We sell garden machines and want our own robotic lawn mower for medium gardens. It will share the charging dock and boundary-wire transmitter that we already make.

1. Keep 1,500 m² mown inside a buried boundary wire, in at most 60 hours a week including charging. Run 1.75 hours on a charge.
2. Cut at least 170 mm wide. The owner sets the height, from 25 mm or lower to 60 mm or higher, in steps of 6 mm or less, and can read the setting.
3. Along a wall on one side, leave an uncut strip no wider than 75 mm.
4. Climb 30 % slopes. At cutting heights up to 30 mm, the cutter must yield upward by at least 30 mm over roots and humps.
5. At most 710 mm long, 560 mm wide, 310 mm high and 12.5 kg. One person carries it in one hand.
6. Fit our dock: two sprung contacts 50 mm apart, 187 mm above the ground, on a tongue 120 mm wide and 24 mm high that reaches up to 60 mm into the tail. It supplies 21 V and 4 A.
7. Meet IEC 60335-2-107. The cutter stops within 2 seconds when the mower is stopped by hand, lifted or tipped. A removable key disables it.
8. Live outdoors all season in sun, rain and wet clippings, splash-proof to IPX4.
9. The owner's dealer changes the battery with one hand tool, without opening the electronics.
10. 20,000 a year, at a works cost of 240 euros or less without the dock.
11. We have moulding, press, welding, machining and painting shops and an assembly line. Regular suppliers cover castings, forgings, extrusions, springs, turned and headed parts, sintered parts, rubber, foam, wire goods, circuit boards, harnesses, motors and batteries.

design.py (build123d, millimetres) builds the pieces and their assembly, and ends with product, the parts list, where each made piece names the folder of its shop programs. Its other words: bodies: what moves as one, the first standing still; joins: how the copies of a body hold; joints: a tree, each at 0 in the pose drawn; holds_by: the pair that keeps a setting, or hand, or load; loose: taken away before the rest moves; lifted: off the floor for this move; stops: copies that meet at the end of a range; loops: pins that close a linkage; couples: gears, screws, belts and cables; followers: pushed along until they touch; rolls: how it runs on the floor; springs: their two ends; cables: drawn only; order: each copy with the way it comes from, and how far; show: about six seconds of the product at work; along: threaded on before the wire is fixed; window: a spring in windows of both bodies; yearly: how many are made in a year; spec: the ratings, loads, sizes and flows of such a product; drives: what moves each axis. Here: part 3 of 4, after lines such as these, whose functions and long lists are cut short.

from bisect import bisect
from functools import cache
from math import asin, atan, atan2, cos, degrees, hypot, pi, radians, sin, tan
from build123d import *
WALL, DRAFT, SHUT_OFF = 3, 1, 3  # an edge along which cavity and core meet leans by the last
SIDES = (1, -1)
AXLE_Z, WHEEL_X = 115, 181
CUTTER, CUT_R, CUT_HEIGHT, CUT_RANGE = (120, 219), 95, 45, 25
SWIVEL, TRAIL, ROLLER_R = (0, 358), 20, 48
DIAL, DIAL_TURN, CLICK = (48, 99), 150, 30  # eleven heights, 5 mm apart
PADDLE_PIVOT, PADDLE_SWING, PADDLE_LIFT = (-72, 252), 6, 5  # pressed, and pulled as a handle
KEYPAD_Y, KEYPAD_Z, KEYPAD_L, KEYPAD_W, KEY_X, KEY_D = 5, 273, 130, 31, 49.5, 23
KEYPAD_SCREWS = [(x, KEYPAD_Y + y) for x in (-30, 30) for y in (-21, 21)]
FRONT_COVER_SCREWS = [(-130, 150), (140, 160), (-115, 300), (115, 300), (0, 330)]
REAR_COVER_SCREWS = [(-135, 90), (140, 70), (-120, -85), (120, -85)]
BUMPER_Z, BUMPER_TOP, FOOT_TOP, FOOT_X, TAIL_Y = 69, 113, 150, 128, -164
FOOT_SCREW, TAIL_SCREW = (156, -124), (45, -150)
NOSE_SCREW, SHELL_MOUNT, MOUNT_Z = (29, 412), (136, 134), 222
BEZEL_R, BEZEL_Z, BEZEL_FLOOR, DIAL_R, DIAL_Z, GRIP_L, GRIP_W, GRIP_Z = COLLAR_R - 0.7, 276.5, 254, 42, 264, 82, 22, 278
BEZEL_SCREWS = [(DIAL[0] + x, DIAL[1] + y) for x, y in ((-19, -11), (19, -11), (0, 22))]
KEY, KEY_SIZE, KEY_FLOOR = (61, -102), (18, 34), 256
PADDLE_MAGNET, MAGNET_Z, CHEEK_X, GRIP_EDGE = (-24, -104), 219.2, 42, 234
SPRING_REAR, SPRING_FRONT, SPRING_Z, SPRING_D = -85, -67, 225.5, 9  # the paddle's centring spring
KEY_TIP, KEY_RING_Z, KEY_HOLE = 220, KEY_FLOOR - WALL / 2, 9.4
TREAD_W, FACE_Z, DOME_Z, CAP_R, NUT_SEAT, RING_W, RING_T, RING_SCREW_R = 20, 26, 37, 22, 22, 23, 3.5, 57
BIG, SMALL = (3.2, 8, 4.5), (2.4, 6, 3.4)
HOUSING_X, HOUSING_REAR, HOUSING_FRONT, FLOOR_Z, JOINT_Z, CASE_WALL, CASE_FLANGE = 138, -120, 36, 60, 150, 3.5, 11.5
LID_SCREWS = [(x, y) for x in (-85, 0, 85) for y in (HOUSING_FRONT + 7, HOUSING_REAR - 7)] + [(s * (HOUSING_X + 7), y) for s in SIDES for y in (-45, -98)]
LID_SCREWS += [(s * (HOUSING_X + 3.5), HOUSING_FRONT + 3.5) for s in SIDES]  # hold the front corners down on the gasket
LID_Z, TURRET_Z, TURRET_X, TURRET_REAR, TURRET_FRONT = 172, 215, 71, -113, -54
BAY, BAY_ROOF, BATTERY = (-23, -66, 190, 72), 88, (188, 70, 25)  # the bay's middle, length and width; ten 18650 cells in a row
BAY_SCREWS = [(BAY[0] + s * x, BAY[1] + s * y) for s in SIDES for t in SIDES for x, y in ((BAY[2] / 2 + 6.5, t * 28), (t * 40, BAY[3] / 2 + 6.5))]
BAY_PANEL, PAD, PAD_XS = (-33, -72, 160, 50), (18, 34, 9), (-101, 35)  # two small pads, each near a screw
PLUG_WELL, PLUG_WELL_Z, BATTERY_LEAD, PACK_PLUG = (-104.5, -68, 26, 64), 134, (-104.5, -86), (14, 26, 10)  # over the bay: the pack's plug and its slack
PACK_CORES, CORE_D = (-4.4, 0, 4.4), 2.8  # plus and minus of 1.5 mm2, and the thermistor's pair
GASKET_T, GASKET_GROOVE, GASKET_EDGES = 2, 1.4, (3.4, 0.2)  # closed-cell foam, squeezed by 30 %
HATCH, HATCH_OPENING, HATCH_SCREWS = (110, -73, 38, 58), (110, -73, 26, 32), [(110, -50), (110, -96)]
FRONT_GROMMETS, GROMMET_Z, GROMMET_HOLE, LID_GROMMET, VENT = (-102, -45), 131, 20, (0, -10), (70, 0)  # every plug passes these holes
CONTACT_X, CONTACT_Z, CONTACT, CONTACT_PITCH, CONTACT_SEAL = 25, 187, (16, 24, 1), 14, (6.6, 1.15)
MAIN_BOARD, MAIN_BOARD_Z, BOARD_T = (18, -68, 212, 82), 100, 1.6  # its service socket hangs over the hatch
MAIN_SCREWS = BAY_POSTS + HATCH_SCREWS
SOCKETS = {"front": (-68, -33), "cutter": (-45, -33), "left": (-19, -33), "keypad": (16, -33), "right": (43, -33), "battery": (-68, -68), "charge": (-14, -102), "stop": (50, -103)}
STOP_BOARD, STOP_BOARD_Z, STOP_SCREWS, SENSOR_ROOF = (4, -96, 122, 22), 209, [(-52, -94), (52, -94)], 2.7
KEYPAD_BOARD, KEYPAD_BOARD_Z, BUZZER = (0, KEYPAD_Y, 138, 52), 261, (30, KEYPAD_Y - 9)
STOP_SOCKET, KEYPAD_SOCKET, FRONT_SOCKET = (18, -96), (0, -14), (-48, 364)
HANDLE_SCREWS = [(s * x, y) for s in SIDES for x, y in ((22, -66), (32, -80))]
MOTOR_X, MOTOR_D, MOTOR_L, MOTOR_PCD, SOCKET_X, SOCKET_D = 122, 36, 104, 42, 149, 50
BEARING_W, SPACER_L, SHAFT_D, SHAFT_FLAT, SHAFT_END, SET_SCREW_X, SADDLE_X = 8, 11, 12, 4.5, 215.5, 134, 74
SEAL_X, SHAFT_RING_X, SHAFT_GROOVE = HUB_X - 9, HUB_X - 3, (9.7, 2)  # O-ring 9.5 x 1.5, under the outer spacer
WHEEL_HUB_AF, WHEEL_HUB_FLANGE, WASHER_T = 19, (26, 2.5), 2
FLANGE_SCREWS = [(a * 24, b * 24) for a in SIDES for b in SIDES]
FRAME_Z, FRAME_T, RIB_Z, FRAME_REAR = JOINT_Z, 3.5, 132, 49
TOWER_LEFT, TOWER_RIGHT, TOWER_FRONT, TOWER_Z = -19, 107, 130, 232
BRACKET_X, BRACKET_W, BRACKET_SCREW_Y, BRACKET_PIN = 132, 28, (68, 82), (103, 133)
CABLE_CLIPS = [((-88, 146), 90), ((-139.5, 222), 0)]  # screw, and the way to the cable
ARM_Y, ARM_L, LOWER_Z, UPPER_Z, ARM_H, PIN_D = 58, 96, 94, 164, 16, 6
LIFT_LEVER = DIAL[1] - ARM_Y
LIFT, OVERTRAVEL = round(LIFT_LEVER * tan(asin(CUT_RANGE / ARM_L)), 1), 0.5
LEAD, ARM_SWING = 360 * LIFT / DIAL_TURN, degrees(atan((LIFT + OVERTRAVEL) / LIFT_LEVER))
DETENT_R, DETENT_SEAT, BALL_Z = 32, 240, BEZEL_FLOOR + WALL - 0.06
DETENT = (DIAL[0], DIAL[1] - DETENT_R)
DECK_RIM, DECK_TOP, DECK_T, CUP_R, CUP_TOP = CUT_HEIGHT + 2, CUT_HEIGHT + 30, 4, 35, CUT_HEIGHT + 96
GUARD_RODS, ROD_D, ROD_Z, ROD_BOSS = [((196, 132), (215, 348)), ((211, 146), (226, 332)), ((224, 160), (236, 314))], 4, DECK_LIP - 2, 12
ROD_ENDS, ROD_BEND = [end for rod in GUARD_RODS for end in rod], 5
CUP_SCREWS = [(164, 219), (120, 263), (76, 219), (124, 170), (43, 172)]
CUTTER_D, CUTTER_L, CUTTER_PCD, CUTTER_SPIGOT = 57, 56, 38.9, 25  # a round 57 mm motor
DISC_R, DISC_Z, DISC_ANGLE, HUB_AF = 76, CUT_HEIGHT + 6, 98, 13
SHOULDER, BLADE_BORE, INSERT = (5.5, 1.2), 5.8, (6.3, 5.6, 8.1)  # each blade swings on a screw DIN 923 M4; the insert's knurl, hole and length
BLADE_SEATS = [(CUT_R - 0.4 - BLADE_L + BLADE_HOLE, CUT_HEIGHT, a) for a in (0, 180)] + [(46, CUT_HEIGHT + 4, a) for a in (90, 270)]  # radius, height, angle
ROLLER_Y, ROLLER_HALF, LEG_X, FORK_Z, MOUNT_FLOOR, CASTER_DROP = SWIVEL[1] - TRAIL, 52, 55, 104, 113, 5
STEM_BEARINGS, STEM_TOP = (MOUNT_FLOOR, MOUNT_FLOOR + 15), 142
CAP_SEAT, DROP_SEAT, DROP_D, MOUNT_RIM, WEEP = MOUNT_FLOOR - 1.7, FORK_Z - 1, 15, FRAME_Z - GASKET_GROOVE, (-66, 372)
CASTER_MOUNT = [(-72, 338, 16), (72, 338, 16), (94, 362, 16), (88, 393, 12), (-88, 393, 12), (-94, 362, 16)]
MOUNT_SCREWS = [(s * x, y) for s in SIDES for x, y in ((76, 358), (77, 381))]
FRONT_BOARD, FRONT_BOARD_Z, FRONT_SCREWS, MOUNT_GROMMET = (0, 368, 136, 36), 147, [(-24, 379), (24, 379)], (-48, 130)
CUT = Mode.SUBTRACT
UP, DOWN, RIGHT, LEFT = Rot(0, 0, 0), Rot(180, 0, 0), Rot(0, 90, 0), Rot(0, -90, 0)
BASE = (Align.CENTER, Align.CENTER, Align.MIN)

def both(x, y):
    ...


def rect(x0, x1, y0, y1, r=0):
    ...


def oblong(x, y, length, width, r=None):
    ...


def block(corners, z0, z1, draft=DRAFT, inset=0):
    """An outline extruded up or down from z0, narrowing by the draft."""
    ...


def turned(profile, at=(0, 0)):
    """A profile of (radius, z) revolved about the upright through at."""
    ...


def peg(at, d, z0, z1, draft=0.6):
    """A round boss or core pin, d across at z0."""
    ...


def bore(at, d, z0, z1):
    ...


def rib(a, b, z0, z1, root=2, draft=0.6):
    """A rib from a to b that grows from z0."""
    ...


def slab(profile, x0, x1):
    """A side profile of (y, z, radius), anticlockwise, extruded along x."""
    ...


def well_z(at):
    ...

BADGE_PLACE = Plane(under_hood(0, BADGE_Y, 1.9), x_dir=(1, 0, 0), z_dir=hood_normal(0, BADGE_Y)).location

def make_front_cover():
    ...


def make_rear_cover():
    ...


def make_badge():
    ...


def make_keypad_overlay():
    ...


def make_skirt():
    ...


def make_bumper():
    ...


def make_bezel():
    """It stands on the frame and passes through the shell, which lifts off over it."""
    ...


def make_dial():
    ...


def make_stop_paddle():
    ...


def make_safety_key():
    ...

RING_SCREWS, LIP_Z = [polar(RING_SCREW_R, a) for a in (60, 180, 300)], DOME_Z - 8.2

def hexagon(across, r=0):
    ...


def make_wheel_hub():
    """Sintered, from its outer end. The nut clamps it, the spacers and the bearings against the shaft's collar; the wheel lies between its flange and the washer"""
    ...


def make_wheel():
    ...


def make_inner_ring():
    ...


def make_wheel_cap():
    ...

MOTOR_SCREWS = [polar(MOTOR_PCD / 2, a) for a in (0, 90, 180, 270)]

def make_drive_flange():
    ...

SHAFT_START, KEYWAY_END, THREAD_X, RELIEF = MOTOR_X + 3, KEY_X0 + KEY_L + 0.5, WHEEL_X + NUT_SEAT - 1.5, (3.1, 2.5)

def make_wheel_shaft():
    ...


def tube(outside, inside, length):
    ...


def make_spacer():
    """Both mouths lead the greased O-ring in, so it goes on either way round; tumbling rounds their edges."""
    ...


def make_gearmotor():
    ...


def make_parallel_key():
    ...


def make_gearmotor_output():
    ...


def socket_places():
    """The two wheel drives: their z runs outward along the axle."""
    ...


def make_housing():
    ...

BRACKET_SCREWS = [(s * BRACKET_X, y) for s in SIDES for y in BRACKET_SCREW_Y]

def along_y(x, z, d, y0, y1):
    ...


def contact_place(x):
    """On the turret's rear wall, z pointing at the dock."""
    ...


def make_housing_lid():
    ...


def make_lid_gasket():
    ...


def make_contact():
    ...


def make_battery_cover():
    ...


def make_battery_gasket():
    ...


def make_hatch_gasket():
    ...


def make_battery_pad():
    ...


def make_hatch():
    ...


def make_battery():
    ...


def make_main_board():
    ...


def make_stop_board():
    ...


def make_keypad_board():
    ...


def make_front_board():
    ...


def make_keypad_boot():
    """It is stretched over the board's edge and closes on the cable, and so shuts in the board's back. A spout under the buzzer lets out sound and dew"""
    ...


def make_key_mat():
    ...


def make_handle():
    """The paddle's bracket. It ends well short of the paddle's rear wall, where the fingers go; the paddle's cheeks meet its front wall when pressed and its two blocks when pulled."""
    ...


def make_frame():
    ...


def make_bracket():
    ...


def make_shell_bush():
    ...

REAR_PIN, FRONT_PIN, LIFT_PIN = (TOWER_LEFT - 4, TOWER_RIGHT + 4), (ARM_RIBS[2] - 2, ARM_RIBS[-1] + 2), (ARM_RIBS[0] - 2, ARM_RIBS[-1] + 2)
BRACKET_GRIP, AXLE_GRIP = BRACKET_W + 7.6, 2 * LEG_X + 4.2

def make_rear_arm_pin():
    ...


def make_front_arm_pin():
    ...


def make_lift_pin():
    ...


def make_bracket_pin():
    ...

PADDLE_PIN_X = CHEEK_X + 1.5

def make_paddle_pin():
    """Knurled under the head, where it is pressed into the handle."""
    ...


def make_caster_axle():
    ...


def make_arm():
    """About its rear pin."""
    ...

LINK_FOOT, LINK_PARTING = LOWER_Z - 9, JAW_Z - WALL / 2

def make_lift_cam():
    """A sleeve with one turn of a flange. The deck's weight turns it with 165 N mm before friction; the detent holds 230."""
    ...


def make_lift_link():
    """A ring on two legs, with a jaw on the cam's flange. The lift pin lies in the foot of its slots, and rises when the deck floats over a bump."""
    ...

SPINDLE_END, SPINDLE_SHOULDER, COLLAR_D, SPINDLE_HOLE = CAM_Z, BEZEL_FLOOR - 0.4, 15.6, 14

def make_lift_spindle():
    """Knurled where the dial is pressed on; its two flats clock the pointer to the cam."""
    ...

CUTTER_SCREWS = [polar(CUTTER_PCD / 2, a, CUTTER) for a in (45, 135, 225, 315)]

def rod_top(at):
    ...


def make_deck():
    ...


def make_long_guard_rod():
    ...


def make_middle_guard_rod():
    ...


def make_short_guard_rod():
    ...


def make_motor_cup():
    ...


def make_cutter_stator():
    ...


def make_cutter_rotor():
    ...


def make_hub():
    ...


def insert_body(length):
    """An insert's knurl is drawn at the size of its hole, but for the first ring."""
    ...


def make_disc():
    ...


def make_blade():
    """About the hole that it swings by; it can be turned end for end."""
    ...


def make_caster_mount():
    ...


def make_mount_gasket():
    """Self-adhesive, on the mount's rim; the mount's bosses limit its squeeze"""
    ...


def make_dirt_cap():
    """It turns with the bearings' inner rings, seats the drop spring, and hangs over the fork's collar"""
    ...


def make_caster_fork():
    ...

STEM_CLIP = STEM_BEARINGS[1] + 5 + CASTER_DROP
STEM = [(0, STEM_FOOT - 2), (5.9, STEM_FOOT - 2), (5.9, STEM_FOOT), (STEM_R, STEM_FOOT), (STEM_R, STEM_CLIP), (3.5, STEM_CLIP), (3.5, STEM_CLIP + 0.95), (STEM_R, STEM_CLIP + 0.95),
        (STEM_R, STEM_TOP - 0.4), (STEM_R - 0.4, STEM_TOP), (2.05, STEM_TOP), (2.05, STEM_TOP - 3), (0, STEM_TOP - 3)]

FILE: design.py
def make_caster_stem():
    with BuildPart() as stem:
        add(turned(STEM))
    return stem.part


def make_roller_half():
    outside = [(ROLLER_R, 0), (ROLLER_R - 0.8, 12), (ROLLER_R - 3, 15), (40, 17.5), (36, 28), (29, 41), (21, ROLLER_HALF - 2), (8, ROLLER_HALF - 1), (7.8, ROLLER_HALF)]
    inside = [(ROLLER_R - 2.6, 0), (ROLLER_R - 3.3, 11), (38, 15.5), (33.6, 27), (26.8, 39.6), (19.8, ROLLER_HALF - 4.4), (7.2, ROLLER_HALF - 3.6), (6.4, 0)]
    with BuildPart() as half:
        with BuildSketch(Plane.XZ) as section:
            Polygon(*outside, (4.15, ROLLER_HALF), (4.15, ROLLER_HALF - 9), (4.6, 0), *inside[::-1], align=None)
            fillet([v for v in section.vertices() if 10 < v.Y < ROLLER_HALF - 1.5 and v.X > 19], 3)
        revolve(axis=Axis.Z)
        web = [(6, 0), (ROLLER_R - 1.5, 0), (ROLLER_R - 2.3, 11.5), (39, 16.5), (34.8, 27.5), (27.9, 40.3), (20.4, ROLLER_HALF - 3.3), (6, ROLLER_HALF - 2.5)]
        with PolarLocations(0, 4):
            add(slab(web, -2, 2) & rib((0, 0), (0, 60), ROLLER_HALF, 0.5, 2.3, 0.52))
        add([peg((0, y), 5.2, 0, 24, -0.52) & turned(web) for y in (-40, 40)] + [peg((0, 40), 2.9, 0, -3, 1)])
        add(peg((0, -40), 3.1, 0, 9, 0.52), mode=CUT)  # the other half's dowel
    return half.part


# ---------------------------------------------------------------- bought parts

def screw(d, length, head, height, point=0.8):
    with BuildPart() as part:
        add(turned([(0, -length), (d / 2 * (0.2 if point else 0.78), -length), (d / 2, -length + d * (point or 0.12)), (d / 2, 0), (head / 2, 0), (head / 2, height * 0.45), (head / 3, height), (0, height)]))
        add(block(hexagon(d * 0.62), height, height * 0.3, 0), mode=CUT)
    return part.part


def tapping(d, length):
    return screw(d, length, 1.9 * d, 0.83 * d)


def button_screw(d, length):
    return screw(d, length, 1.9 * d, 0.55 * d, 0)


def nut(d, across, height, collar=0):
    with BuildPart() as part:
        add(block(hexagon(across), 0, height, 0))
        if collar:
            add(peg((0, 0), across - 0.8, height, height + collar, 20))
        add(bore((0, 0), d, 0, height + collar), mode=CUT)
    return part.part


def e_clip(groove, outside, thickness):
    with BuildPart() as clip:
        add(tube(outside, groove, thickness))
        add(block([(0, -0.42 * groove), (outside, -0.47 * groove), (outside, 0.47 * groove), (0, 0.42 * groove)], 0, thickness, 0), mode=CUT)
    return clip.part


def o_ring(inside, cord):
    with BuildPart() as part:
        Torus((inside + cord) / 2, cord / 2)
    return part.part


def disc_part(d, height):
    with BuildPart() as part:
        Cylinder(d / 2, height, align=BASE)
    return part.part


def make_set_screw():
    with BuildPart() as part:
        add(turned([(0, -4), (1.55, -4), (2, -3.5), (2, 0), (0, 0)]))
        add(block(hexagon(2), 0, -1.6, 0), mode=CUT)
    return part.part


def make_insert():
    with BuildPart() as insert:
        add(insert_body(INSERT[2]))
        add(bore((0, 0), 4, 0, INSERT[2]), mode=CUT)
    return insert.part


def make_blade_screw():
    """DIN 923 M4; its shoulder bears on z = 0."""
    r, top = SHOULDER[0] / 2, SHOULDER[1] + 2.4
    with BuildPart() as part:
        add(turned([(0, -5), (1.6, -5), (2, -4.6), (2, 0), (r, 0), (r, SHOULDER[1]), (4.25, SHOULDER[1]), (4.25, top - 0.4), (3.85, top), (0, top)]))
        add(block(rect(-5, 5, -0.5, 0.5), top, top - 1.2, 0), mode=CUT)
    return part.part


def cable_grommet(cable, cores=(0,)):
    """Slit, so that it closes round a finished lead; it grips each core."""
    r = GROMMET_HOLE / 2
    with BuildPart() as part:
        add(turned([(0, -CASE_WALL - 2), (r - 0.2, -CASE_WALL - 2), (r + 0.8, -CASE_WALL), (r, -CASE_WALL), (r, 0), (r + 2, 0), (r + 1, 2.5), (0, 3)]))
        add([bore((x, 0), cable - 0.4, -CASE_WALL - 2, 3) for x in cores], mode=CUT)
    return part.part


def make_ring_terminal():
    with BuildPart() as terminal:
        add([bore((0, 0), 6, 0, 0.8), block(rect(-1.4, 1.4, 0, 7), 0, 0.8, 0), along_y(0, -0.6, 2.9, 5.5, 13)])
        add([bore((0, 0), 3.2, 0, 0.8), along_y(0, -0.6, 1.7, 8, 13)], mode=CUT)
    return terminal.part


def make_pack_plug():
    with BuildPart() as plug:
        Box(*PACK_PLUG)
        fillet(plug.edges().filter_by(Axis.Y), 1.5)
    return plug.part


def make_shaft_seal():
    with BuildPart() as seal:
        add(turned([(15, 0), (15, 7), (8.6, 7), (8, 2.4), (8.7, 1), (10.4, 1), (10.4, 5), (13.4, 5), (13.4, 0)]))
    return seal.part


def make_cable_clip():
    with BuildPart() as clip:
        add([block(oblong(2, 0, 15, 9, 2), -1.5, 0, 0), along_y(10, -4.5, 9, -4.5, 4.5)])
        add([along_y(10, -4.5, 6.4, -5, 5), bore((0, 0), BIG[2], -2, 0)], mode=CUT)
    return clip.part


def make_inline_plug():
    with BuildPart() as plug:
        add(turned([(0, -19), (4.5, -19), (8, -14), (8, -1), (9, -1), (9, 4), (8, 4), (8, 14), (4.5, 19), (0, 19)]))
    return plug.part


def make_detent_ball():
    with BuildPart() as ball:
        Sphere(2)
    return ball.part


# ---------------------------------------------------------------- where the copies go

DRIVES = socket_places()
WHEELS = [drive * Pos(0, 0, WHEEL_X) for drive in DRIVES]

BEARING_XS = (SOCKET_X, SOCKET_X + BEARING_W + SPACER_L)
DISC = Pos(*CUTTER) * Rot(0, 0, DISC_ANGLE)
BLADES = [DISC * Rot(0, 0, a) * Pos(r, 0, z) for r, z, a in BLADE_SEATS]
ROLLER = Pos(0, ROLLER_Y, ROLLER_R) * RIGHT
ROD_PLACES = [Pos(*a, ROD_Z) * Rot(0, 0, degrees(atan2(b[1] - a[1], b[0] - a[0]))) for a, b in GUARD_RODS]
DECK_Y = ARM_Y + ARM_L
FRONT_PLUG, CUTTER_PLUG = Plane((-105, 282, 123), z_dir=(0.5, 0.87, 0)), Plane((-39, 101, 122), z_dir=(0.12, 1, 0))
PACK_PLUG_AT = Vector(BATTERY_LEAD[0], -71, BAY_ROOF + 12)
CONTACT_SCREWS = [contact_place(x) * Pos(0, s * CONTACT_PITCH / 2) for x in (-CONTACT_X, CONTACT_X) for s in SIDES]
# Inside the wall, each lower screw carries its wire between two nuts.
CONTACT_NUTS = [place * Pos(0, 0, -CASE_WALL) * DOWN for place in CONTACT_SCREWS]
TERMINALS = [place * Pos(0, 0, 2.4) for place in CONTACT_NUTS[1::2]]
GROMMETS = [*(Pos(x, HOUSING_FRONT - 0.2, GROMMET_Z) * Rot(-90, 0, 0) for x in FRONT_GROMMETS), Pos(*LID_GROMMET, LID_Z), Pos(*CUTTER, CUP_TOP),
            Pos(MOUNT_GROMMET[0], CASTER_MOUNT[0][1] + 0.2, MOUNT_GROMMET[1]) * Rot(90, 0, 0)]
PIN_CLIPS = [Pos(REAR_PIN[1], ARM_Y, LOWER_Z) * RIGHT * Rot(0, 0, 180), Pos(REAR_PIN[1], ARM_Y, UPPER_Z) * RIGHT,
             Pos(FRONT_PIN[1], DECK_Y, LOWER_Z) * RIGHT, Pos(FRONT_PIN[1], DECK_Y, UPPER_Z) * RIGHT, Pos(LIFT_PIN[1], DIAL[1], LOWER_Z) * RIGHT * Rot(0, 0, 180),
             Pos(BRACKET_X - BRACKET_GRIP / 2, *BRACKET_PIN) * LEFT, Pos(BRACKET_GRIP / 2 - BRACKET_X, *BRACKET_PIN) * RIGHT * Rot(0, 0, 180)]


def from_above(points, z):
    return [Pos(*at, z) for at in points]


def from_below(points, z):
    return [Pos(*at, z) * DOWN for at in points]


SCREWS = {
    "Screw 4x12": {
        **{f"flange {k}": [drive * place for place in from_above(FLANGE_SCREWS, SOCKET_X + 3.5)] for k, drive in enumerate(DRIVES, 1)},
        **{f"ring {k}": [wheel * place for place in from_below(RING_SCREWS, -RING_T)] for k, wheel in enumerate(WHEELS, 1)},
        "lid": from_above(LID_SCREWS, JOINT_Z + 3),
        "handle": from_above(HANDLE_SCREWS, TURRET_Z + 3),
        "battery": from_below(BAY_SCREWS, FLOOR_Z - 3),
        "clips": from_below([at for at, _ in CABLE_CLIPS], RIB_Z - 4.5),
        "cup": from_below(CUP_SCREWS, DECK_TOP - DECK_T),
        "covers": [Pos(*at, well_z(at) - WALL) * DOWN for at in FRONT_COVER_SCREWS + REAR_COVER_SCREWS],
        "nose": from_below(both(*NOSE_SCREW), FRAME_Z),
        "bumper": from_below(both(*FOOT_SCREW), FOOT_TOP - WALL) + from_below(both(*TAIL_SCREW), BUMPER_TOP - WALL),
        "bezel": from_above(BEZEL_SCREWS, BEZEL_FLOOR + WALL)},
    "Screw 4x20": {"brackets": from_below(BRACKET_SCREWS, JOINT_Z - 7), "caster": from_above(MOUNT_SCREWS, FRAME_Z + FRAME_T)},
    "Screw 3x8": {
        "main": from_above(MAIN_SCREWS, MAIN_BOARD_Z + BOARD_T),
        "stop": from_below(STOP_SCREWS, STOP_BOARD_Z),
        "keypad": from_below(KEYPAD_SCREWS, KEYPAD_BOARD_Z),
        "front": from_below(FRONT_SCREWS, FRONT_BOARD_Z - BOARD_T)},
    "Screw 3x10": {
        **{f"motor {k}": [drive * place for place in from_below(MOTOR_SCREWS, MOTOR_X - 3)] for k, drive in enumerate(DRIVES, 1)},
        "hatch": from_below(HATCH_SCREWS, FLOOR_Z - 3)},
    "Screw M4x10": {"cutter": from_below(CUTTER_SCREWS, DECK_TOP - DECK_T)},
}


def screw_places(piece):
    return [place for places in SCREWS[piece].values() for place in places]


def screws(use):
    """The names of the screws that have this use."""
    piece = next(p for p in SCREWS if use in SCREWS[p])
    uses = [u for u, places in SCREWS[piece].items() for _ in places]
    return [f"{piece}-{k}" for k, u in enumerate(uses, 1) if u == use]


def copies(piece, *numbers):
    return [f"{piece}-{k}" for k in numbers]


def make_stem_spacer():
    return tube(10, 8.4, STEM_BEARINGS[1] - STEM_BEARINGS[0] - 5)


def make_paddle_spring():
    return tube(SPRING_D, SPRING_D - 1.8, SPRING_FRONT - SPRING_REAR)


def make_drop_spring():
    return tube(DROP_D, DROP_D - 1.8, CAP_SEAT - DROP_SEAT)


def make_detent_spring():
    return tube(3.9, 2.7, BALL_Z - 1.43 - DETENT_SEAT)


if __name__ == "__main__":
    wheel, inner_ring, wheel_cap, drive_flange, wheel_shaft, spacer = make_wheel(), make_inner_ring(), make_wheel_cap(), make_drive_flange(), make_wheel_shaft(), make_spacer()
    arm, bracket, blade, roller_half, contact, shell_bush = make_arm(), make_bracket(), make_blade(), make_roller_half(), make_contact(), make_shell_bush()
    rear_pin, front_pin, bracket_pin, grommet, cable_clip = make_rear_arm_pin(), make_front_arm_pin(), make_bracket_pin(), cable_grommet(6), make_cable_clip()
    screw_4x12, screw_4x20, screw_3x8, screw_3x10, screw_m3 = tapping(4, 12), tapping(4, 20), tapping(3, 8), tapping(3, 10), button_screw(3, 12)
    assembly = Compound(children=[
        Pos() * make_housing(),  # Housing-1
        Pos() * make_housing_lid(),  # Housing lid-1
        Pos() * make_lid_gasket(),  # Lid gasket-1
        Pos(*VENT, LID_Z) * disc_part(16, 0.4),  # Vent-1
        *[place * grommet for place in GROMMETS],  # Grommet
        *[contact_place(x) * contact for x in (-CONTACT_X, CONTACT_X)],  # Contact
        *[place * Pos(0, 0, CONTACT[2]) * screw_m3 for place in CONTACT_SCREWS],  # Screw M3x12
        *[place * Pos(0, 0, 0.75 - CONTACT_SEAL[1]) * o_ring(3, 1.5) for place in CONTACT_SCREWS],  # Contact O-ring
        *[place * Rot(0, 0, 30) * nut(3, 5.5, 2.4) for place in CONTACT_NUTS],  # Nut M3
        *[place * make_ring_terminal() for place in TERMINALS],  # Ring terminal
        *[place * Pos(0, 0, 0.8) * nut(3, 5.5, 2.4, 1.6) for place in TERMINALS],  # Lock nut M3
        Pos(*MAIN_BOARD[:2], MAIN_BOARD_Z) * make_main_board(),  # Main board-1
        Pos(*STOP_BOARD[:2], STOP_BOARD_Z) * make_stop_board(),  # Stop board-1
        Pos(*BAY[:2], BAY_ROOF - BATTERY[2]) * make_battery(),  # Battery-1
        Pos(PACK_PLUG_AT) * make_pack_plug(),  # Pack plug-1
        Pos(*BATTERY_LEAD, PLUG_WELL_Z + CASE_WALL) * cable_grommet(CORE_D, PACK_CORES),  # Pack grommet-1
        Pos() * make_battery_cover(),  # Battery cover-1
        Pos(0, 0, FLOOR_Z - GASKET_GROOVE) * make_battery_gasket(),  # Battery gasket-1
        *[Pos(x, BAY_PANEL[1], FLOOR_Z - 4.5) * make_battery_pad() for x in PAD_XS],  # Battery pad
        Pos() * make_hatch(),  # Hatch-1
        Pos(0, 0, FLOOR_Z) * make_hatch_gasket(),  # Hatch gasket-1
        *[drive * make_gearmotor() for drive in DRIVES],  # Gearmotor
        *[drive * make_gearmotor_output() for drive in DRIVES],  # Gearmotor output
        *[drive * make_parallel_key() for drive in DRIVES],  # Parallel key
        *[drive * drive_flange for drive in DRIVES],  # Drive flange
        *[drive * Pos(0, 0, SOCKET_X + 0.5) * o_ring(52, 2) for drive in DRIVES],  # Flange O-ring
        *[drive * wheel_shaft for drive in DRIVES],  # Wheel shaft
        *[drive * Pos(8, 0, SET_SCREW_X) * RIGHT * make_set_screw() for drive in DRIVES],  # Set screw
        *[drive * Pos(0, 0, x) * tube(28, 17.2, BEARING_W) for drive in DRIVES for x in BEARING_XS],  # Wheel bearing outer
        *[drive * Pos(0, 0, x) * tube(17.1, 12, BEARING_W) for drive in DRIVES for x in BEARING_XS],  # Wheel bearing inner
        *[drive * Pos(0, 0, x + BEARING_W) * spacer for drive in DRIVES for x in BEARING_XS],  # Spacer
        *[drive * Pos(0, 0, SEAL_X) * make_shaft_seal() for drive in DRIVES],  # Shaft seal
        *[drive * Pos(0, 0, SHAFT_RING_X) * o_ring(9.5, 1.5) for drive in DRIVES],  # Shaft O-ring
        *[place * wheel for place in WHEELS],  # Wheel
        *[place * Pos(0, 0, NUT_SEAT) * DOWN * make_wheel_hub() for place in WHEELS],  # Wheel hub
        *[place * inner_ring for place in WHEELS],  # Inner ring
        *[place * Pos(0, 0, NUT_SEAT) * tube(24, 8.4, WASHER_T) for place in WHEELS],  # Wheel washer
        *[place * Pos(0, 0, NUT_SEAT + WASHER_T) * nut(8, 13, 6.8, 2.4) for place in WHEELS],  # Wheel nut
        *[place * wheel_cap for place in WHEELS],  # Wheel cap
        Pos() * make_handle(),  # Handle-1
        Pos() * make_stop_paddle(),  # Stop paddle-1
        Pos(PADDLE_PIN_X, *PADDLE_PIVOT) * RIGHT * make_paddle_pin(),  # Paddle pin-1
        Pos(0, SPRING_REAR, SPRING_Z) * Rot(-90, 0, 0) * make_paddle_spring(),  # Paddle spring-1
        Pos() * make_safety_key(),  # Safety key-1
        Pos(*PADDLE_MAGNET, MAGNET_Z) * disc_part(6, 3),  # Magnet-1
        Pos(*KEY, KEY_TIP) * disc_part(6, 3),  # Magnet-2
        Pos(*KEY, KEY_RING_Z) * o_ring(7, 1.5),  # Key O-ring-1
        Pos() * make_frame(),  # Frame-1
        *[Pos(s * BRACKET_X, 0, 0) * bracket for s in SIDES],  # Bracket
        *[Pos(s * (BRACKET_X + BRACKET_GRIP / 2), *BRACKET_PIN) * turn * bracket_pin for s, turn in zip(SIDES, (RIGHT, LEFT))],  # Bracket pin
        *[Pos(*at, MOUNT_Z) * shell_bush for at in both(*SHELL_MOUNT)],  # Shell bush
        *[Pos(*at, RIB_Z - 3) * Rot(0, 0, way) * cable_clip for at, way in CABLE_CLIPS],  # Cable clip
        *[plug.location * make_inline_plug() for plug in (FRONT_PLUG, CUTTER_PLUG)],  # Inline plug
        Pos(*FRONT_BOARD[:2], FRONT_BOARD_Z) * DOWN * make_front_board(),  # Front board-1
        Pos() * make_caster_mount(),  # Caster mount-1
        Pos(0, 0, MOUNT_RIM) * make_mount_gasket(),  # Mount gasket-1
        *[Pos(*SWIVEL, z) * tube(16, 10.7, 5) for z in STEM_BEARINGS],  # Stem bearing outer
        *[Pos(*SWIVEL, z) * tube(10.6, 8, 5) for z in STEM_BEARINGS],  # Stem bearing inner
        Pos(*SWIVEL, STEM_BEARINGS[0] + 5) * make_stem_spacer(),  # Stem spacer-1
        Pos(*SWIVEL) * make_dirt_cap(),  # Dirt cap-1
        Pos(*SWIVEL, DROP_SEAT) * make_drop_spring(),  # Drop spring-1
        Pos() * make_caster_fork(),  # Caster fork-1
        Pos(*SWIVEL) * make_caster_stem(),  # Caster stem-1
        Pos(*SWIVEL, STEM_TOP - 3) * disc_part(4, 3),  # Lift magnet-1
        *[ROLLER * turn * roller_half for turn in (UP, DOWN)],  # Roller half
        Pos(-AXLE_GRIP / 2, ROLLER_Y, ROLLER_R) * LEFT * make_caster_axle(),  # Caster axle-1
        Pos(AXLE_GRIP / 2, ROLLER_Y, ROLLER_R) * RIGHT * Rot(0, 0, 180) * e_clip(7, 14, 0.9),  # Caster clip-1
        Pos(*SWIVEL, STEM_CLIP) * e_clip(7, 14, 0.9),  # Caster clip-2
        *[Pos(0, ARM_Y, z) * arm for z in (LOWER_Z, UPPER_Z)],  # Arm
        *[Pos(REAR_PIN[0], ARM_Y, z) * LEFT * rear_pin for z in (LOWER_Z, UPPER_Z)],  # Rear arm pin
        *[Pos(FRONT_PIN[0], DECK_Y, z) * LEFT * front_pin for z in (LOWER_Z, UPPER_Z)],  # Front arm pin
        Pos(LIFT_PIN[0], DIAL[1], LOWER_Z) * LEFT * make_lift_pin(),  # Lift pin-1
        *[place * e_clip(5, 11, 0.7) for place in PIN_CLIPS],  # Pin clip
        Pos(*DIAL) * make_lift_cam(),  # Lift cam-1
        Pos(*DIAL) * make_lift_link(),  # Lift link-1
        Pos(*DIAL) * make_lift_spindle(),  # Lift spindle-1
        Pos(*DIAL, SPINDLE_END - 2) * tube(18, 5.5, 2),  # Large washer-1
        Pos(*DIAL, SPINDLE_END - 2) * DOWN * button_screw(5, 10),  # Screw M5x10-1
        Pos(*DIAL) * make_bezel(),  # Bezel-1
        Pos(*DIAL) * make_dial(),  # Dial-1
        Pos(*DETENT, BALL_Z) * make_detent_ball(),  # Detent ball-1
        Pos(*DETENT, DETENT_SEAT) * make_detent_spring(),  # Detent spring-1
        Pos() * make_deck(),  # Deck-1
        ROD_PLACES[0] * make_long_guard_rod(),  # Long guard rod-1
        ROD_PLACES[1] * make_middle_guard_rod(),  # Middle guard rod-1
        ROD_PLACES[2] * make_short_guard_rod(),  # Short guard rod-1
        *[Pos(*at, rod_top(at)) * tube(9.8, ROD_D, 1.3) for at in ROD_ENDS],  # Rod clip
        Pos() * make_motor_cup(),  # Motor cup-1
        Pos(*CUTTER, DECK_TOP + 0.5) * o_ring(67, 2),  # Cup O-ring-1
        Pos(*CUTTER, DECK_TOP - 0.5) * o_ring(48, 2),  # Motor O-ring-1
        Pos(*CUTTER) * make_cutter_stator(),  # Cutter stator-1
        DISC * make_cutter_rotor(),  # Cutter rotor-1
        DISC * make_hub(),  # Hub-1
        DISC * make_disc(),  # Disc-1
        *[place * blade for place in BLADES],  # Blade
        *[place * Pos(0, 0, SHOULDER[1]) * make_insert() for place in BLADES],  # Blade insert
        *[place * Pos(0, 0, SHOULDER[1]) * DOWN * make_blade_screw() for place in BLADES],  # Blade screw
        Pos(*CUTTER, DISC_Z - 2) * tube(18, 5.5, 2),  # Large washer-2
        Pos(*CUTTER, DISC_Z - 2) * DOWN * button_screw(5, 10),  # Screw M5x10-2
        Pos() * make_skirt(),  # Skirt-1
        Pos() * make_front_cover(),  # Front cover-1
        Pos() * make_rear_cover(),  # Rear cover-1
        Pos() * make_bumper(),  # Bumper-1
        BADGE_PLACE * make_badge(),  # Badge-1
        Pos(0, 0, KEYPAD_Z) * make_keypad_overlay(),  # Keypad overlay-1
        Pos() * make_key_mat(),  # Key mat-1
        Pos(*KEYPAD_BOARD[:2], KEYPAD_BOARD_Z) * make_keypad_board(),  # Keypad board-1
        Pos() * make_keypad_boot(),  # Keypad boot-1
        *[place * screw_4x12 for place in screw_places("Screw 4x12")],  # Screw 4x12
        *[place * screw_4x20 for place in screw_places("Screw 4x20")],  # Screw 4x20
        *[place * screw_3x8 for place in screw_places("Screw 3x8")],  # Screw 3x8
        *[place * screw_3x10 for place in screw_places("Screw 3x10")],  # Screw 3x10
        *[place * button_screw(4, 10) for place in screw_places("Screw M4x10")],  # Screw M4x10
    ])


# ---------------------------------------------------------------- the product

X, Y, Z, NX, NY, NZ = [1, 0, 0], [0, 1, 0], [0, 0, 1], [-1, 0, 0], [0, -1, 0], [0, 0, -1]
GREEN, CHARCOAL, BLACK, RED = "#0a6f58 plastic", "#45454a plastic", "#232326 plastic", "#d3262f plastic"
GEARMOTOR = "brushless gear motor 36 mm, 18 V 20 W, 5000 rpm, 139:1 in three stages, 3.2 N m, with Hall sensors, mounting flange and keyed 8 mm shaft"
CUTTER_MOTOR = "brushless motor 57 mm, 18 V 60 W, 3000 rpm, 0.2 N m, with Hall sensors, two sealed 6000 bearings and a flatted, tapped 8 mm shaft end"
RODS, ROD_CLIPS = [f"{size} guard rod-1" for size in ("Long", "Middle", "Short")], copies("Rod clip", *range(1, 7))


def made(name, material, finish, **more):
    return {name: {"folder": name.lower().replace(" ", "_"), "material": material, "finish": finish, **more}}


def thread(male, d, pitch, start, end):
    return {"male": male, "d": d, "pitch": pitch, "from": list(start), "to": list(end)}


def put(names, way=None, travel=30, **more):
    return {"put": [names] if isinstance(names, str) else names, **({"from": way, "travel": travel} if way else {}), **more}


def group(name, *steps):
    return {"group": name, "steps": list(steps)}


def wheel_body(k):
    return [*(f"{piece}-{k}" for piece in ("Wheel", "Wheel hub", "Inner ring", "Wheel cap", "Wheel washer", "Wheel nut", "Wheel shaft", "Shaft O-ring", "Set screw", "Parallel key", "Gearmotor output")),
            *copies("Wheel bearing inner", 2 * k - 1, 2 * k), *copies("Spacer", 2 * k - 1, 2 * k), *screws(f"ring {k}")]


def drive_steps(k, out, back):
    bearing = lambda n: [f"Wheel bearing outer-{n}", f"Wheel bearing inner-{n}"]
    return [group(f"bearing housing {k}", put(f"Drive flange-{k}"), put(bearing(2 * k - 1), back, 40), put(f"Spacer-{2 * k - 1}", out, 35), put(bearing(2 * k), out, 25),
                  put(f"Shaft seal-{k}", out, 12), put(f"Flange O-ring-{k}", back, 35)),
            group(f"drive {k}", put([f"Gearmotor-{k}", f"Gearmotor output-{k}"]), put(f"Parallel key-{k}", Z if k == 1 else NZ, 8), put(f"Wheel shaft-{k}", out, 25), put(f"Set screw-{k}", NZ if k == 1 else Z, 10),
                  put(f"@bearing housing {k}", out, 95), put(screws(f"motor {k}"), back, 15), put(f"Shaft O-ring-{k}", out, 35), put(f"Spacer-{2 * k}", out, 40)),
            put(f"@drive {k}", out, 135), put(screws(f"flange {k}"), out, 15)]


def wheel_steps(k, out, back):
    return [group(f"wheel {k}", put(f"Wheel-{k}"), put(f"Wheel hub-{k}", back, 25), put(f"Inner ring-{k}", back, 10), put(screws(f"ring {k}"), back, 35)),
            put(f"@wheel {k}", out, 60), put(f"Wheel washer-{k}", out, 30), put(f"Wheel nut-{k}", out, 30), put(f"Wheel cap-{k}", out, 15)]


def cable(d, *stops, finish="black rubber"):
    """Stops of (point, direction), on the chassis unless a body is named first."""
    return {"d": d, "finish": finish, "through": [[stop[0] if len(stop) == 3 else "chassis", list(stop[-2]), list(stop[-1])] for stop in stops]}


def plug_end(plug, way):
    """The stop of a cable at one end of an inline plug."""
    return plug.origin + plug.z_dir * 19 * way, plug.z_dir


def socket(name, dx=0):
    return (SOCKETS[name][0] + dx, SOCKETS[name][1], MAIN_BOARD_Z + BOARD_T + 8), Z


def pack_leads(dx, colour):
    """One core: from the pack to its plug, and on with a loop of slack, through the grommet, to the board."""
    x, (u, v), plug, half = BATTERY_LEAD[0] + dx, SOCKETS["battery"], PACK_PLUG_AT + Vector(dx, 0), Vector(0, PACK_PLUG[1] / 2)
    yield cable(CORE_D, ((x, -96, BAY_ROOF), Z), (plug - half, Y), finish=colour)
    yield cable(CORE_D, (plug + half, Y), ((x, -44, 112), Z), ((x, -56, 123), NY), ((x, -74, 117), NY), ((x, BATTERY_LEAD[1], PLUG_WELL_Z - 4), Z), ((x, BATTERY_LEAD[1], PLUG_WELL_Z + 8), Z),
                ((-86, -77 + dx, 157 - dx), (0.8, 0.6, 0)), ((u, v + dx, 138), NZ), ((u, v + dx, socket("battery")[0][2]), NZ), finish=colour)


product = {
    "name": "Robotic lawn mower",
    "yearly": 20000,
    "pieces": {
        **made("Front cover", "ASA", GREEN), **made("Rear cover", "ASA", GREEN), **made("Skirt", "ASA", CHARCOAL), **made("Bumper", "ASA", CHARCOAL),
        **made("Badge", "PET", "#dcdcde plastic"), **made("Keypad overlay", "PET", "#3a3a40 plastic"), **made("Key mat", "silicone", "#4a4a50 plastic"),
        **made("Bezel", "ASA", BLACK), **made("Dial", "ASA", BLACK), **made("Stop paddle", "ASA", RED), **made("Safety key", "ASA", BLACK), **made("Handle", "PP-GF30", BLACK),
        **made("Paddle spring", "stainless steel 304", "stainless steel"), **made("Detent spring", "stainless steel 304", "stainless steel"), **made("Drop spring", "stainless steel 304", "stainless steel"),
        **made("Housing", "PC-ABS", BLACK), **made("Housing lid", "PC-ABS", BLACK), **made("Battery cover", "PC-ABS", CHARCOAL), **made("Hatch", "PC-ABS", CHARCOAL),
        **made("Battery gasket", "foam", "black rubber"), **made("Hatch gasket", "foam", "black rubber"), **made("Mount gasket", "foam", "black rubber"), **made("Battery pad", "foam", "dark grey rubber"),  # closed-cell EPDM
        **made("Contact", "phosphor bronze", "nickel"),
        **made("Keypad boot", "rubber EPDM", "black rubber"),
        **made("Main board", "FR4", "green plastic"), **made("Stop board", "FR4", "green plastic"), **made("Keypad board", "FR4", "green plastic"), **made("Front board", "FR4", "green plastic"),
        **made("Drive flange", "PA6-GF30", BLACK), **made("Spacer", "stainless steel 303", "stainless steel"),
        **made("Wheel shaft", "stainless steel 303", "stainless steel", threads=[thread(True, 8, 1.25, (0, 0, SHAFT_END), (0, 0, THREAD_X + RELIEF[1])), thread(False, 4, 0.7, (8, 0, SET_SCREW_X), (4, 0, SET_SCREW_X))]),
        **made("Wheel", "PP-GF30", "#303034 plastic"), **made("Inner ring", "PP-GF30", BLACK), **made("Wheel cap", "PP", "#303034 plastic"), **made("Wheel hub", "sintered stainless steel", "stainless steel"),
        **made("Frame", "PA6-GF30", "#303034 plastic"), **made("Bracket", "PA6-GF30", CHARCOAL), **made("Shell bush", "rubber EPDM", "black rubber"),
        **made("Caster mount", "PA6-GF30", CHARCOAL), **made("Caster fork", "PA6-GF30", BLACK), **made("Roller half", "PA6", BLACK), **made("Dirt cap", "acetal (POM)", BLACK),
        **made("Caster stem", "stainless steel 304", "stainless steel"), **made("Caster axle", "stainless steel 304", "stainless steel"),
        **made("Arm", "PA6-GF30", CHARCOAL), **made("Rear arm pin", "stainless steel 304", "stainless steel"), **made("Front arm pin", "stainless steel 304", "stainless steel"),
        **made("Paddle pin", "stainless steel 304", "stainless steel"), **made("Lift pin", "stainless steel 304", "stainless steel"), **made("Bracket pin", "stainless steel 304", "stainless steel"),
        **made("Lift link", "PA6-GF30", BLACK), **made("Lift cam", "acetal (POM)", BLACK), **made("Stem spacer", "stainless steel 304", "stainless steel"),
        **made("Lift spindle", "stainless steel 303", "stainless steel", threads=[thread(False, 5, 0.8, (0, 0, SPINDLE_END), (0, 0, SPINDLE_END + 11))]),
        **made("Deck", "PP-GF30", BLACK), **made("Motor cup", "PA6-GF30", BLACK), **made("Hub", "aluminium A380", "aluminium"), **made("Disc", "PA6-GF30", "#303034 plastic"), **made("Blade", "stainless steel 420", "stainless steel"),
        **made("Long guard rod", "stainless steel 304", "stainless steel"), **made("Middle guard rod", "stainless steel 304", "stainless steel"), **made("Short guard rod", "stainless steel 304", "stainless steel"),
        "Gearmotor": {"bought": GEARMOTOR, "finish": "zinc steel", "material": "steel", "grams": 520},
        "Gearmotor output": {"bought": GEARMOTOR, "finish": "steel", "material": "steel", "grams": 14},
        "Cutter stator": {"bought": CUTTER_MOTOR, "finish": "aluminium", "material": "steel", "grams": 565,
                          "threads": [thread(False, 4, 0.7, (x - CUTTER[0], y - CUTTER[1], DECK_TOP), (x - CUTTER[0], y - CUTTER[1], DECK_TOP + 8)) for x, y in CUTTER_SCREWS]},
        "Cutter rotor": {"bought": CUTTER_MOTOR, "finish": "steel", "material": "steel", "grams": 35, "threads": [thread(False, 5, 0.8, (0, 0, DISC_Z + 1), (0, 0, DISC_Z + 12))]},
        "Battery": {"bought": "lithium-ion battery pack 18.5 V 4.9 Ah, 5S2P, with protection board and thermistor", "finish": "#2a5aa8 plastic", "material": "PVC", "grams": 600},
        **{f"{place} bearing {ring}": {"bought": name, "finish": "steel", "material": steel, "grams": weight}
           for place, name, steel, weights in (("Wheel", "sealed ball bearing 6001-2RS, 12 x 28 x 8", "bearing steel 100Cr6", (15, 7)), ("Stem", "sealed stainless ball bearing 688-2RS, 8 x 16 x 5", "stainless steel 420", (2.6, 1.2)))
           for ring, weight in zip(("outer", "inner"), weights)},
        "Shaft seal": {"bought": "rotary shaft seal 16 x 30 x 7", "finish": "black rubber", "material": "rubber NBR", "grams": 4},
        "Flange O-ring": {"bought": "ORING 52x2"}, "Cup O-ring": {"bought": "ORING 67x2"}, "Motor O-ring": {"bought": "ORING 48x2"}, "Key O-ring": {"bought": "ORING 7x1.5"}, "Contact O-ring": {"bought": "ORING 3x1.5"},
        "Shaft O-ring": {"bought": "ORING 9.5x1.5"},
        "Lid gasket": {"bought": "O-ring 270 x 3, EPDM", "finish": "black rubber", "material": "rubber EPDM", "grams": 7},
        **{name: {"bought": f"split cable grommet for a {GROMMET_HOLE} mm hole and {lead}", "finish": "black rubber", "material": "rubber EPDM", "grams": 3}
           for name, lead in (("Grommet", "6 mm cable"), ("Pack grommet", f"three {CORE_D} mm wires"))},
        "Pack plug": {"bought": "latching wire-to-wire connector, 4 poles, 15 A, plug and socket", "finish": "white plastic", "material": "PA6", "grams": 4},
        "Ring terminal": {"bought": "crimp ring terminal M3 for 1 mm2 wire", "finish": "tin", "material": "copper", "grams": 0.6},
        "Parallel key": {"bought": "parallel key DIN 6885 A, 2 x 2 x 18", "finish": "steel", "material": "steel C45", "grams": 0.55},
        "Vent": {"bought": "self-adhesive vent membrane 16 mm", "finish": "white plastic", "material": "PET", "grams": 0.1},
        "Cable clip": {"bought": "nylon P-clip for 6 mm cable", "finish": BLACK, "material": "PA6", "grams": 1},
        "Inline plug": {"bought": "sealed inline connector, 8 poles, 10 A, plug and socket", "finish": BLACK, "material": "PA6", "grams": 12},
        "Magnet": {"bought": "MAGNET 6x3"}, "Lift magnet": {"bought": "MAGNET 4x3"}, "Detent ball": {"bought": "BALL 4", "finish": "stainless steel"},
        "Blade insert": {"bought": "heat-set insert M4, 6.3 x 8.1, for a 5.6 hole", "finish": "brass", "material": "brass C360", "grams": 1, "threads": [thread(False, 4, 0.7, (0, 0, 0), (0, 0, INSERT[2]))]},
        "Blade screw": {"bought": "shoulder screw DIN 923 M4 x 1.2, with a locking patch", "finish": "stainless steel", "material": "stainless steel 304", "grams": 1.7, "threads": [thread(True, 4, 0.7, (0, 0, 0), (0, 0, -5))]},
        "Rod clip": {"bought": "push-on retaining clip for a 4 mm rod", "finish": "stainless steel", "material": "stainless spring steel 301", "grams": 0.15},
        # Machine screws and set screws have a locking patch, which also seals those of the contacts
        **{name: {"bought": standard, "finish": "stainless steel"} for name, standard in {
            "Screw 4x12": "TAPPING 4x12", "Screw 4x20": "TAPPING 4x20", "Screw 3x8": "TAPPING 3x8", "Screw 3x10": "TAPPING 3x10", "Screw M3x12": "ISO7380 M3x12",
            "Screw M4x10": "ISO7380 M4x10", "Screw M5x10": "ISO7380 M5x10", "Set screw": "ISO4026 M4x4", "Nut M3": "ISO4032 M3", "Lock nut M3": "ISO10511 M3", "Wheel nut": "ISO7040 M8",
            "Pin clip": "DIN6799 5", "Caster clip": "DIN6799 7"}.items()},
        "Wheel washer": {"bought": "large washer ISO 7093, 8.4 x 24 x 2", "finish": "stainless steel", "material": "stainless steel 304", "grams": 6.3},
        "Large washer": {"bought": "large washer DIN 440, 5.5 x 18 x 2", "finish": "stainless steel", "material": "stainless steel 304", "grams": 3.6},
    },
    "bodies": {
        "chassis": ["Housing-1"],
        "right wheel": wheel_body(1),
        "left wheel": wheel_body(2),
        "dial": ["Dial-1", "Lift spindle-1", "Lift cam-1", "Large washer-1", "Screw M5x10-1"],
        "detent": ["Detent ball-1"],
        "link": ["Lift link-1"],
        "lift pin": ["Lift pin-1", "Pin clip-5"],
        "lower arm": ["Arm-1"],
        "upper arm": ["Arm-2"],
        "deck": ["Deck-1", "Motor cup-1", "Cup O-ring-1", "Motor O-ring-1", "Grommet-4", "Cutter stator-1", *RODS, *copies("Front arm pin", 1, 2), *copies("Pin clip", 3, 4),
                 *ROD_CLIPS, *screws("cup"), *screws("cutter")],
        "cutter": ["Cutter rotor-1", "Hub-1", "Disc-1", "Large washer-2", "Screw M5x10-2", *copies("Blade insert", 1, 2, 3, 4), *copies("Blade screw", 1, 2, 3, 4)],
        **{f"blade {k}": [f"Blade-{k}"] for k in (1, 2, 3, 4)},
        "swivel": [*copies("Stem bearing inner", 1, 2), "Stem spacer-1", "Dirt cap-1"],
        "caster": ["Caster fork-1", "Caster stem-1", "Lift magnet-1", "Caster axle-1", *copies("Caster clip", 1, 2)],
        "roller": copies("Roller half", 1, 2),
        "paddle": ["Stop paddle-1", "Magnet-1"],
        "key": ["Safety key-1", "Magnet-2", "Key O-ring-1"],
    },

    "joins": [  # each magnet is glued with its south pole toward its Hall switch
        *([f"Wheel bearing outer-{n}", f"Drive flange-{(n + 1) // 2}", "press"] for n in (1, 2, 3, 4)),
        *([f"Shaft seal-{k}", f"Drive flange-{k}", "press"] for k in (1, 2)),
        *([f"Wheel cap-{k}", f"Wheel-{k}", "snap"] for k in (1, 2)),
        *([f"Wheel hub-{k}", f"Wheel-{k}", "press"] for k in (1, 2)),
        *([f"Stem bearing outer-{k}", "Caster mount-1", "press"] for k in (1, 2)),
        *([f"Blade insert-{k}", "Disc-1", "press"] for k in (1, 2, 3, 4)),  # knurled, and melted in with a hot tip
        *([clip, RODS[k // 2], "clamp"] for k, clip in enumerate(ROD_CLIPS)),
        ["Caster stem-1", "Caster fork-1", "press"], ["Lift magnet-1", "Caster stem-1", "glue"], ["Roller half-1", "Roller half-2", "weld"],  # the halves by ultrasound
        ["Dial-1", "Lift spindle-1", "press"], ["Paddle pin-1", "Handle-1", "press"], ["Magnet-1", "Stop paddle-1", "glue"], ["Magnet-2", "Safety key-1", "glue"],
        ["Badge-1", "Front cover-1", "glue"], ["Keypad overlay-1", "Rear cover-1", "glue"], ["Vent-1", "Housing lid-1", "glue"], ["Mount gasket-1", "Caster mount-1", "glue"],
        *([pad, "Battery cover-1", "glue"] for pad in copies("Battery pad", 1, 2)), ["Keypad boot-1", "Keypad board-1", "snap"],
        ["Stem bearing inner-1", "Dirt cap-1", "rests"], ["Stem spacer-1", "Stem bearing inner-1", "rests"], ["Stem bearing inner-2", "Stem spacer-1", "rests"],
    ],
    "joints": [
        {"name": "right wheel", "type": "hinge", "on": "chassis", "moves": "right wheel", "at": [BEARING_XS[1], 0, AXLE_Z], "axis": NX},
        {"name": "left wheel", "type": "hinge", "on": "chassis", "moves": "left wheel", "at": [-BEARING_XS[1], 0, AXLE_Z], "axis": NX},
        {"name": "dial", "type": "hinge", "on": "chassis", "moves": "dial", "at": [*DIAL, TOWER_Z], "axis": Z, "range": [-DIAL_TURN, DIAL_TURN], "holds_by": ["Detent ball-1", "Dial-1"]},
        {"name": "detent", "type": "slide", "on": "chassis", "moves": "detent", "at": [*DETENT, BALL_Z], "axis": Z, "range": [-1.05, 0.1]},
        {"name": "link", "type": "slide", "on": "chassis", "moves": "link", "at": [*DIAL, LINK_PARTING], "axis": Z},
        # The deck floats 38 mm, but no further than 1 mm over the highest cut
        {"name": "deck float", "type": "turn-slide", "on": "link", "moves": "lift pin", "at": [*DIAL, LOWER_Z], "axis": Z, "about": X, "range": {"slide": [0, LIFT + OVERTRAVEL]}},
        {"name": "deck lift", "type": "hinge", "on": "chassis", "moves": "lower arm", "at": [DIAL[0], ARM_Y, LOWER_Z], "axis": X, "range": [-degrees(atan(LIFT / LIFT_LEVER)) - 0.1, ARM_SWING]},
        {"name": "upper arm", "type": "hinge", "on": "chassis", "moves": "upper arm", "at": [DIAL[0], ARM_Y, UPPER_Z], "axis": X},
        {"name": "deck", "type": "hinge", "on": "lower arm", "moves": "deck", "at": [70, DECK_Y, LOWER_Z], "axis": X},
        {"name": "cutter", "type": "hinge", "on": "deck", "moves": "cutter", "at": [*CUTTER, DECK_TOP], "axis": NZ},
        # Each blade is flung outward, and folds back at a stone
        *({"name": f"blade {k}", "type": "hinge", "on": "cutter", "moves": f"blade {k}", "at": list(place.position), "axis": Z, "holds_by": "load"} for k, place in enumerate(BLADES, 1)),
        {"name": "swivel", "type": "hinge", "on": "chassis", "moves": "swivel", "at": [*SWIVEL, STEM_BEARINGS[1]], "axis": Z},
        # The lawn holds the caster up; when the nose is lifted its spring drives it down, and the lift switch opens
        {"name": "caster drop", "type": "slide", "on": "swivel", "moves": "caster", "at": [*SWIVEL, STEM_BEARINGS[1]], "axis": Z, "range": [-CASTER_DROP, 0], "holds_by": "load", "lifted": True},
        {"name": "roller", "type": "hinge", "on": "caster", "moves": "roller", "at": [0, ROLLER_Y, ROLLER_R], "axis": NX},
        {"name": "stop", "type": "hinge", "on": "chassis", "moves": "paddle", "at": [0, *PADDLE_PIVOT], "axis": X, "range": [-PADDLE_LIFT, PADDLE_SWING]},
        {"name": "key", "type": "slide", "on": "paddle", "moves": "key", "at": [*KEY, KEY_FLOOR], "axis": Z, "range": [0, 50], "loose": True},
    ],
    "loops": [{"between": ["upper arm", "deck"], "at": [70, DECK_Y, UPPER_Z], "axis": X},
              {"between": ["lower arm", "lift pin"], "type": "slot", "along": Y, "at": [*DIAL, LOWER_Z], "axis": X}],
    "couples": [{"follows": "link", "drive": "dial", "ratio": -LEAD / 360, "between": ["Lift link-1", "Lift cam-1"]}],
    "followers": [{"joint": "detent", "between": ["Detent ball-1", "Dial-1"], "toward": 1}, {"joint": "deck float.slide", "between": ["Lift pin-1", "Lift link-1"], "toward": -1}],
    "stops": [
        *({"joint": "dial", "at": s * DIAL_TURN, "between": ["Dial-1", "Bezel-1"]} for s in SIDES), {"joint": "deck float.slide", "at": LIFT + OVERTRAVEL, "between": ["Arm-2", "Frame-1"]},
        {"joint": "caster drop", "at": 0, "between": ["Caster fork-1", "Dirt cap-1"]}, {"joint": "caster drop", "at": -CASTER_DROP, "between": ["Caster clip-2", "Stem bearing inner-2"]},
        *({"joint": "stop", "at": end, "between": ["Stop paddle-1", "Handle-1"]} for end in (-PADDLE_LIFT, PADDLE_SWING)),
    ],
    "springs": [
        {"copy": "Paddle spring-1", "from": ["chassis", [0, SPRING_FRONT, SPRING_Z]], "to": ["paddle", [0, SPRING_REAR, SPRING_Z]], "window": True},
        {"copy": "Detent spring-1", "from": ["chassis", [*DETENT, DETENT_SEAT]], "to": ["detent", [*DETENT, BALL_Z - 1.43]]},
        {"copy": "Drop spring-1", "from": ["caster", [*SWIVEL, DROP_SEAT]], "to": ["swivel", [*SWIVEL, CAP_SEAT]]},
    ],
    "rolls": {"along": Y, "wheels": [["right wheel", "Wheel-1"], ["left wheel", "Wheel-2"], ["roller", "Roller half-1", "Roller half-2"]]},
    "drives": [
        {"joint": "right wheel", "by": ["Gearmotor-1", "Gearmotor output-1"], "rated": 3.2, "peak": 7, "speed": 216},
        {"joint": "left wheel", "by": ["Gearmotor-2", "Gearmotor output-2"], "rated": 3.2, "peak": 7, "speed": 216},
        {"joint": "cutter", "by": ["Cutter stator-1", "Cutter rotor-1"], "rated": 0.2, "peak": 0.35, "speed": 18000},
    ],
    # Rails: pack 18.5 V, 10 A fuse, main switch (a transistor that the home key turns on and the controller holds), to the three bridges; 12 V 0.1 A from a regulator, to the cutter's
    # gate drivers; 5 V 0.5 A from a step-down converter that pack or dock feeds, to the Hall sensors and the front and stop boards; 3.3 V 0.4 A from a regulator, to the controller,
    # the radio and the keypad. Dock 21 V 4 A: two contacts, two wires, shunt, two transistors back to back, pack; the dock alone wakes the controller, so a flat pack is charged.
    # Each wheel motor (1.2 A, 2.6 A peak) has a bridge chip for 5 A, the cutter motor (4.1 A, 7.2 A peak) six transistors for 19 A; each has a timer of its own and an eight-core cable:
    # three phases, three Hall signals, 5 V, ground. The pack's lead (two cores of 1.5 mm2, thermistor) and the cutter's have an inline plug.
    # Front board (two wire coils, lift sensor): six-core cable with an inline plug. Keypad (two keys, four lamps, buzzer): nine-core cable, slack enough to lift the shell.
    # Stop board (two switches for the pressed paddle, a sensor for the pulled one, a switch under the key): five-core cable. Channel one, or a missing key, pulls the enable line low,
    # which shorts the windings of all three motors as a brake; channel two tells the controller. A missing key then opens the main switch. The hatch gives on the service socket.
    "cables": [
        *(lead for core in zip(PACK_CORES, ("red plastic", "black plastic", "white plastic")) for lead in pack_leads(*core)),
        *(cable(5, socket(name), ((SOCKETS[name][0], -33, 134), Z), ((SOCKETS[name][0], -16, 151), Y), ((s * 31, 1, AXLE_Z + 17.7), NZ)) for name, s in (("right", 1), ("left", -1))),
        cable(6, socket("cutter"), ((FRONT_GROMMETS[1], -8, 139), Y), ((FRONT_GROMMETS[1], 28, GROMMET_Z), Y), ((FRONT_GROMMETS[1], 44, GROMMET_Z), Y), plug_end(CUTTER_PLUG, -1)),
        cable(6, plug_end(CUTTER_PLUG, 1), ((-20, 140, 123), (1, 0.35, 0.1)), ((8, 149, 150), (0.25, 0.25, 1)), ((48, 192, 200), (0.75, 0.55, 0.3)),
              ("deck", (CUTTER[0] - 22, CUTTER[1] - 3, CUP_TOP + 50), (1, 0.2, -0.6)), ("deck", (*CUTTER, CUP_TOP + 8), NZ), ("deck", (*CUTTER, DECK_TOP + CUTTER_L), NZ)),
        cable(6, socket("front"), ((-86, -10, 140), (-0.7, 1, 0)), ((FRONT_GROMMETS[0], 28, GROMMET_Z), Y), ((FRONT_GROMMETS[0], 44, GROMMET_Z), Y), ((-78, 88, 125), (0.7, 1, -0.1)), ((-56, 134, 124.5), Y),
              ((-78, 156, 124.5), NX), ((-98, 156, 124.5), NX), ((-129.5, 190, 124.5), Y), ((-129.5, 230, 124.5), Y), plug_end(FRONT_PLUG, -1)),
        cable(6, plug_end(FRONT_PLUG, 1), ((-70, 311, 123.5), (1, 0.1, 0)), ((MOUNT_GROMMET[0], 333, MOUNT_GROMMET[1]), Y), ((MOUNT_GROMMET[0], 345, MOUNT_GROMMET[1]), Y), ((*FRONT_SOCKET, FRONT_BOARD_Z - 8), (0, 0.2, 1))),
        cable(6, socket("keypad"), ((*LID_GROMMET, LID_Z - 8), Z), ((*LID_GROMMET, LID_Z + 5), Z), ((24, -22, 200), (1, -0.3, 0.1)), ((58, 0, 204), Y), ((24, 30, 208), NX), ((-26, 30, 214), NX), ((-50, 6, 219), NY),
              ((-24, -16, 221), X), ((*KEYPAD_SOCKET, KEYPAD_BOARD_Z - 19), Z), ((*KEYPAD_SOCKET, KEYPAD_BOARD_Z - 6), Z)),
        cable(3, socket("stop"), ((66, -103, 132), X), ((86, -80, 138), Y), ((52, -60, 146), NX), ((24, -80, 156), (-0.2, -1, 0.6)), ((*STOP_SOCKET, 182), Z), ((*STOP_SOCKET, STOP_BOARD_Z - 6), Z)),
        *(cable(2.5, socket("charge", s * 2), ((s * 4 - 14, -80, 128), Y), ((s * 19 - 8, -60, 134), (s, 0, 0)), ((s * 29 - 2, -82, 141), NY), ((terminal * Pos(0, 13, -0.6)).position, Z), finish=colour)
          for s, terminal, colour in zip((-1, 1), TERMINALS, ("red plastic", "black plastic"))),
    ],
    "order": [
        put("Housing-1"), put(copies("Grommet", 1, 2), Y, 12), put("Pack grommet-1", Z, 12), put("Main board-1", Z, 60), put(screws("main"), Z, 60),
        *drive_steps(1, X, NX), *drive_steps(2, NX, X),
        group("lid", put("Housing lid-1"), put("Grommet-3", Z, 12), put("Vent-1", Z, 5), put("Stop board-1", NZ, 60), put(screws("stop"), NZ, 60),
              put(copies("Contact O-ring", 1, 2, 3, 4), NY, 10), put(copies("Contact", 1, 2), NY, 20), put(copies("Screw M3x12", 1, 2, 3, 4), NY, 20),
              *(put(names, path=[[0, 9, 0], [0, 0, -50]]) for names in (copies("Nut M3", 1, 2, 3, 4), copies("Ring terminal", 1, 2), copies("Lock nut M3", 1, 2)))),
        put("Lid gasket-1", Z, 10), put("@lid", Z, 20), put(screws("lid"), Z, 30),
        put("Handle-1", Z, 10), put(screws("handle"), Z, 50), put("Paddle spring-1", Z, 45),
        group("paddle", put("Stop paddle-1"), put("Magnet-1", NZ, 10)), put("@paddle", Z, 45), put("Paddle pin-1", X, 120),
        group("roller", put("Roller half-1"), put("Roller half-2", NX, 10)),
        group("fork", put("Caster fork-1"), put("Caster stem-1", NZ, 110), put("Lift magnet-1", Z, 8), put("@roller", NZ, 70), put("Caster axle-1", NX, 125), put("Caster clip-1", NZ, 15),
              put("Drop spring-1", Z, 45), put("Dirt cap-1", Z, 40)),
        group("caster", put("Caster mount-1"), put(["Stem bearing outer-1", "Stem bearing inner-1"], NZ, 10), put("Stem spacer-1", Z, 35), put(["Stem bearing outer-2", "Stem bearing inner-2"], Z, 30), put("Grommet-5", NY, 12),
              put("@fork", NZ, 35), put("Caster clip-2", path=[[-14, 0, 0], [0, 0, 20]]), put("Mount gasket-1", Z, 8)),
        group("disc", put("Disc-1"), put(copies("Blade insert", 1, 2, 3, 4), NZ, 12), put(copies("Blade", 1, 2, 3, 4), NZ, 8), put(copies("Blade screw", 1, 2, 3, 4), NZ, 12)),
        group("cup", put("Motor cup-1"), put("Cup O-ring-1", NZ, 8), put("Grommet-4", Z, 12)),
        group("deck", put("Deck-1"), put(RODS, NZ, 40), put(ROD_CLIPS, Z, 10), put("Motor O-ring-1", Z, 8), put(["Cutter stator-1", "Cutter rotor-1"], Z, 30), put(screws("cutter"), NZ, 30),
              put("@cup", Z, 60), put(screws("cup"), NZ, 45), put("Hub-1", NZ, 30), put("@disc", NZ, 40), put("Large washer-2", NZ, 20), put("Screw M5x10-2", NZ, 25)),
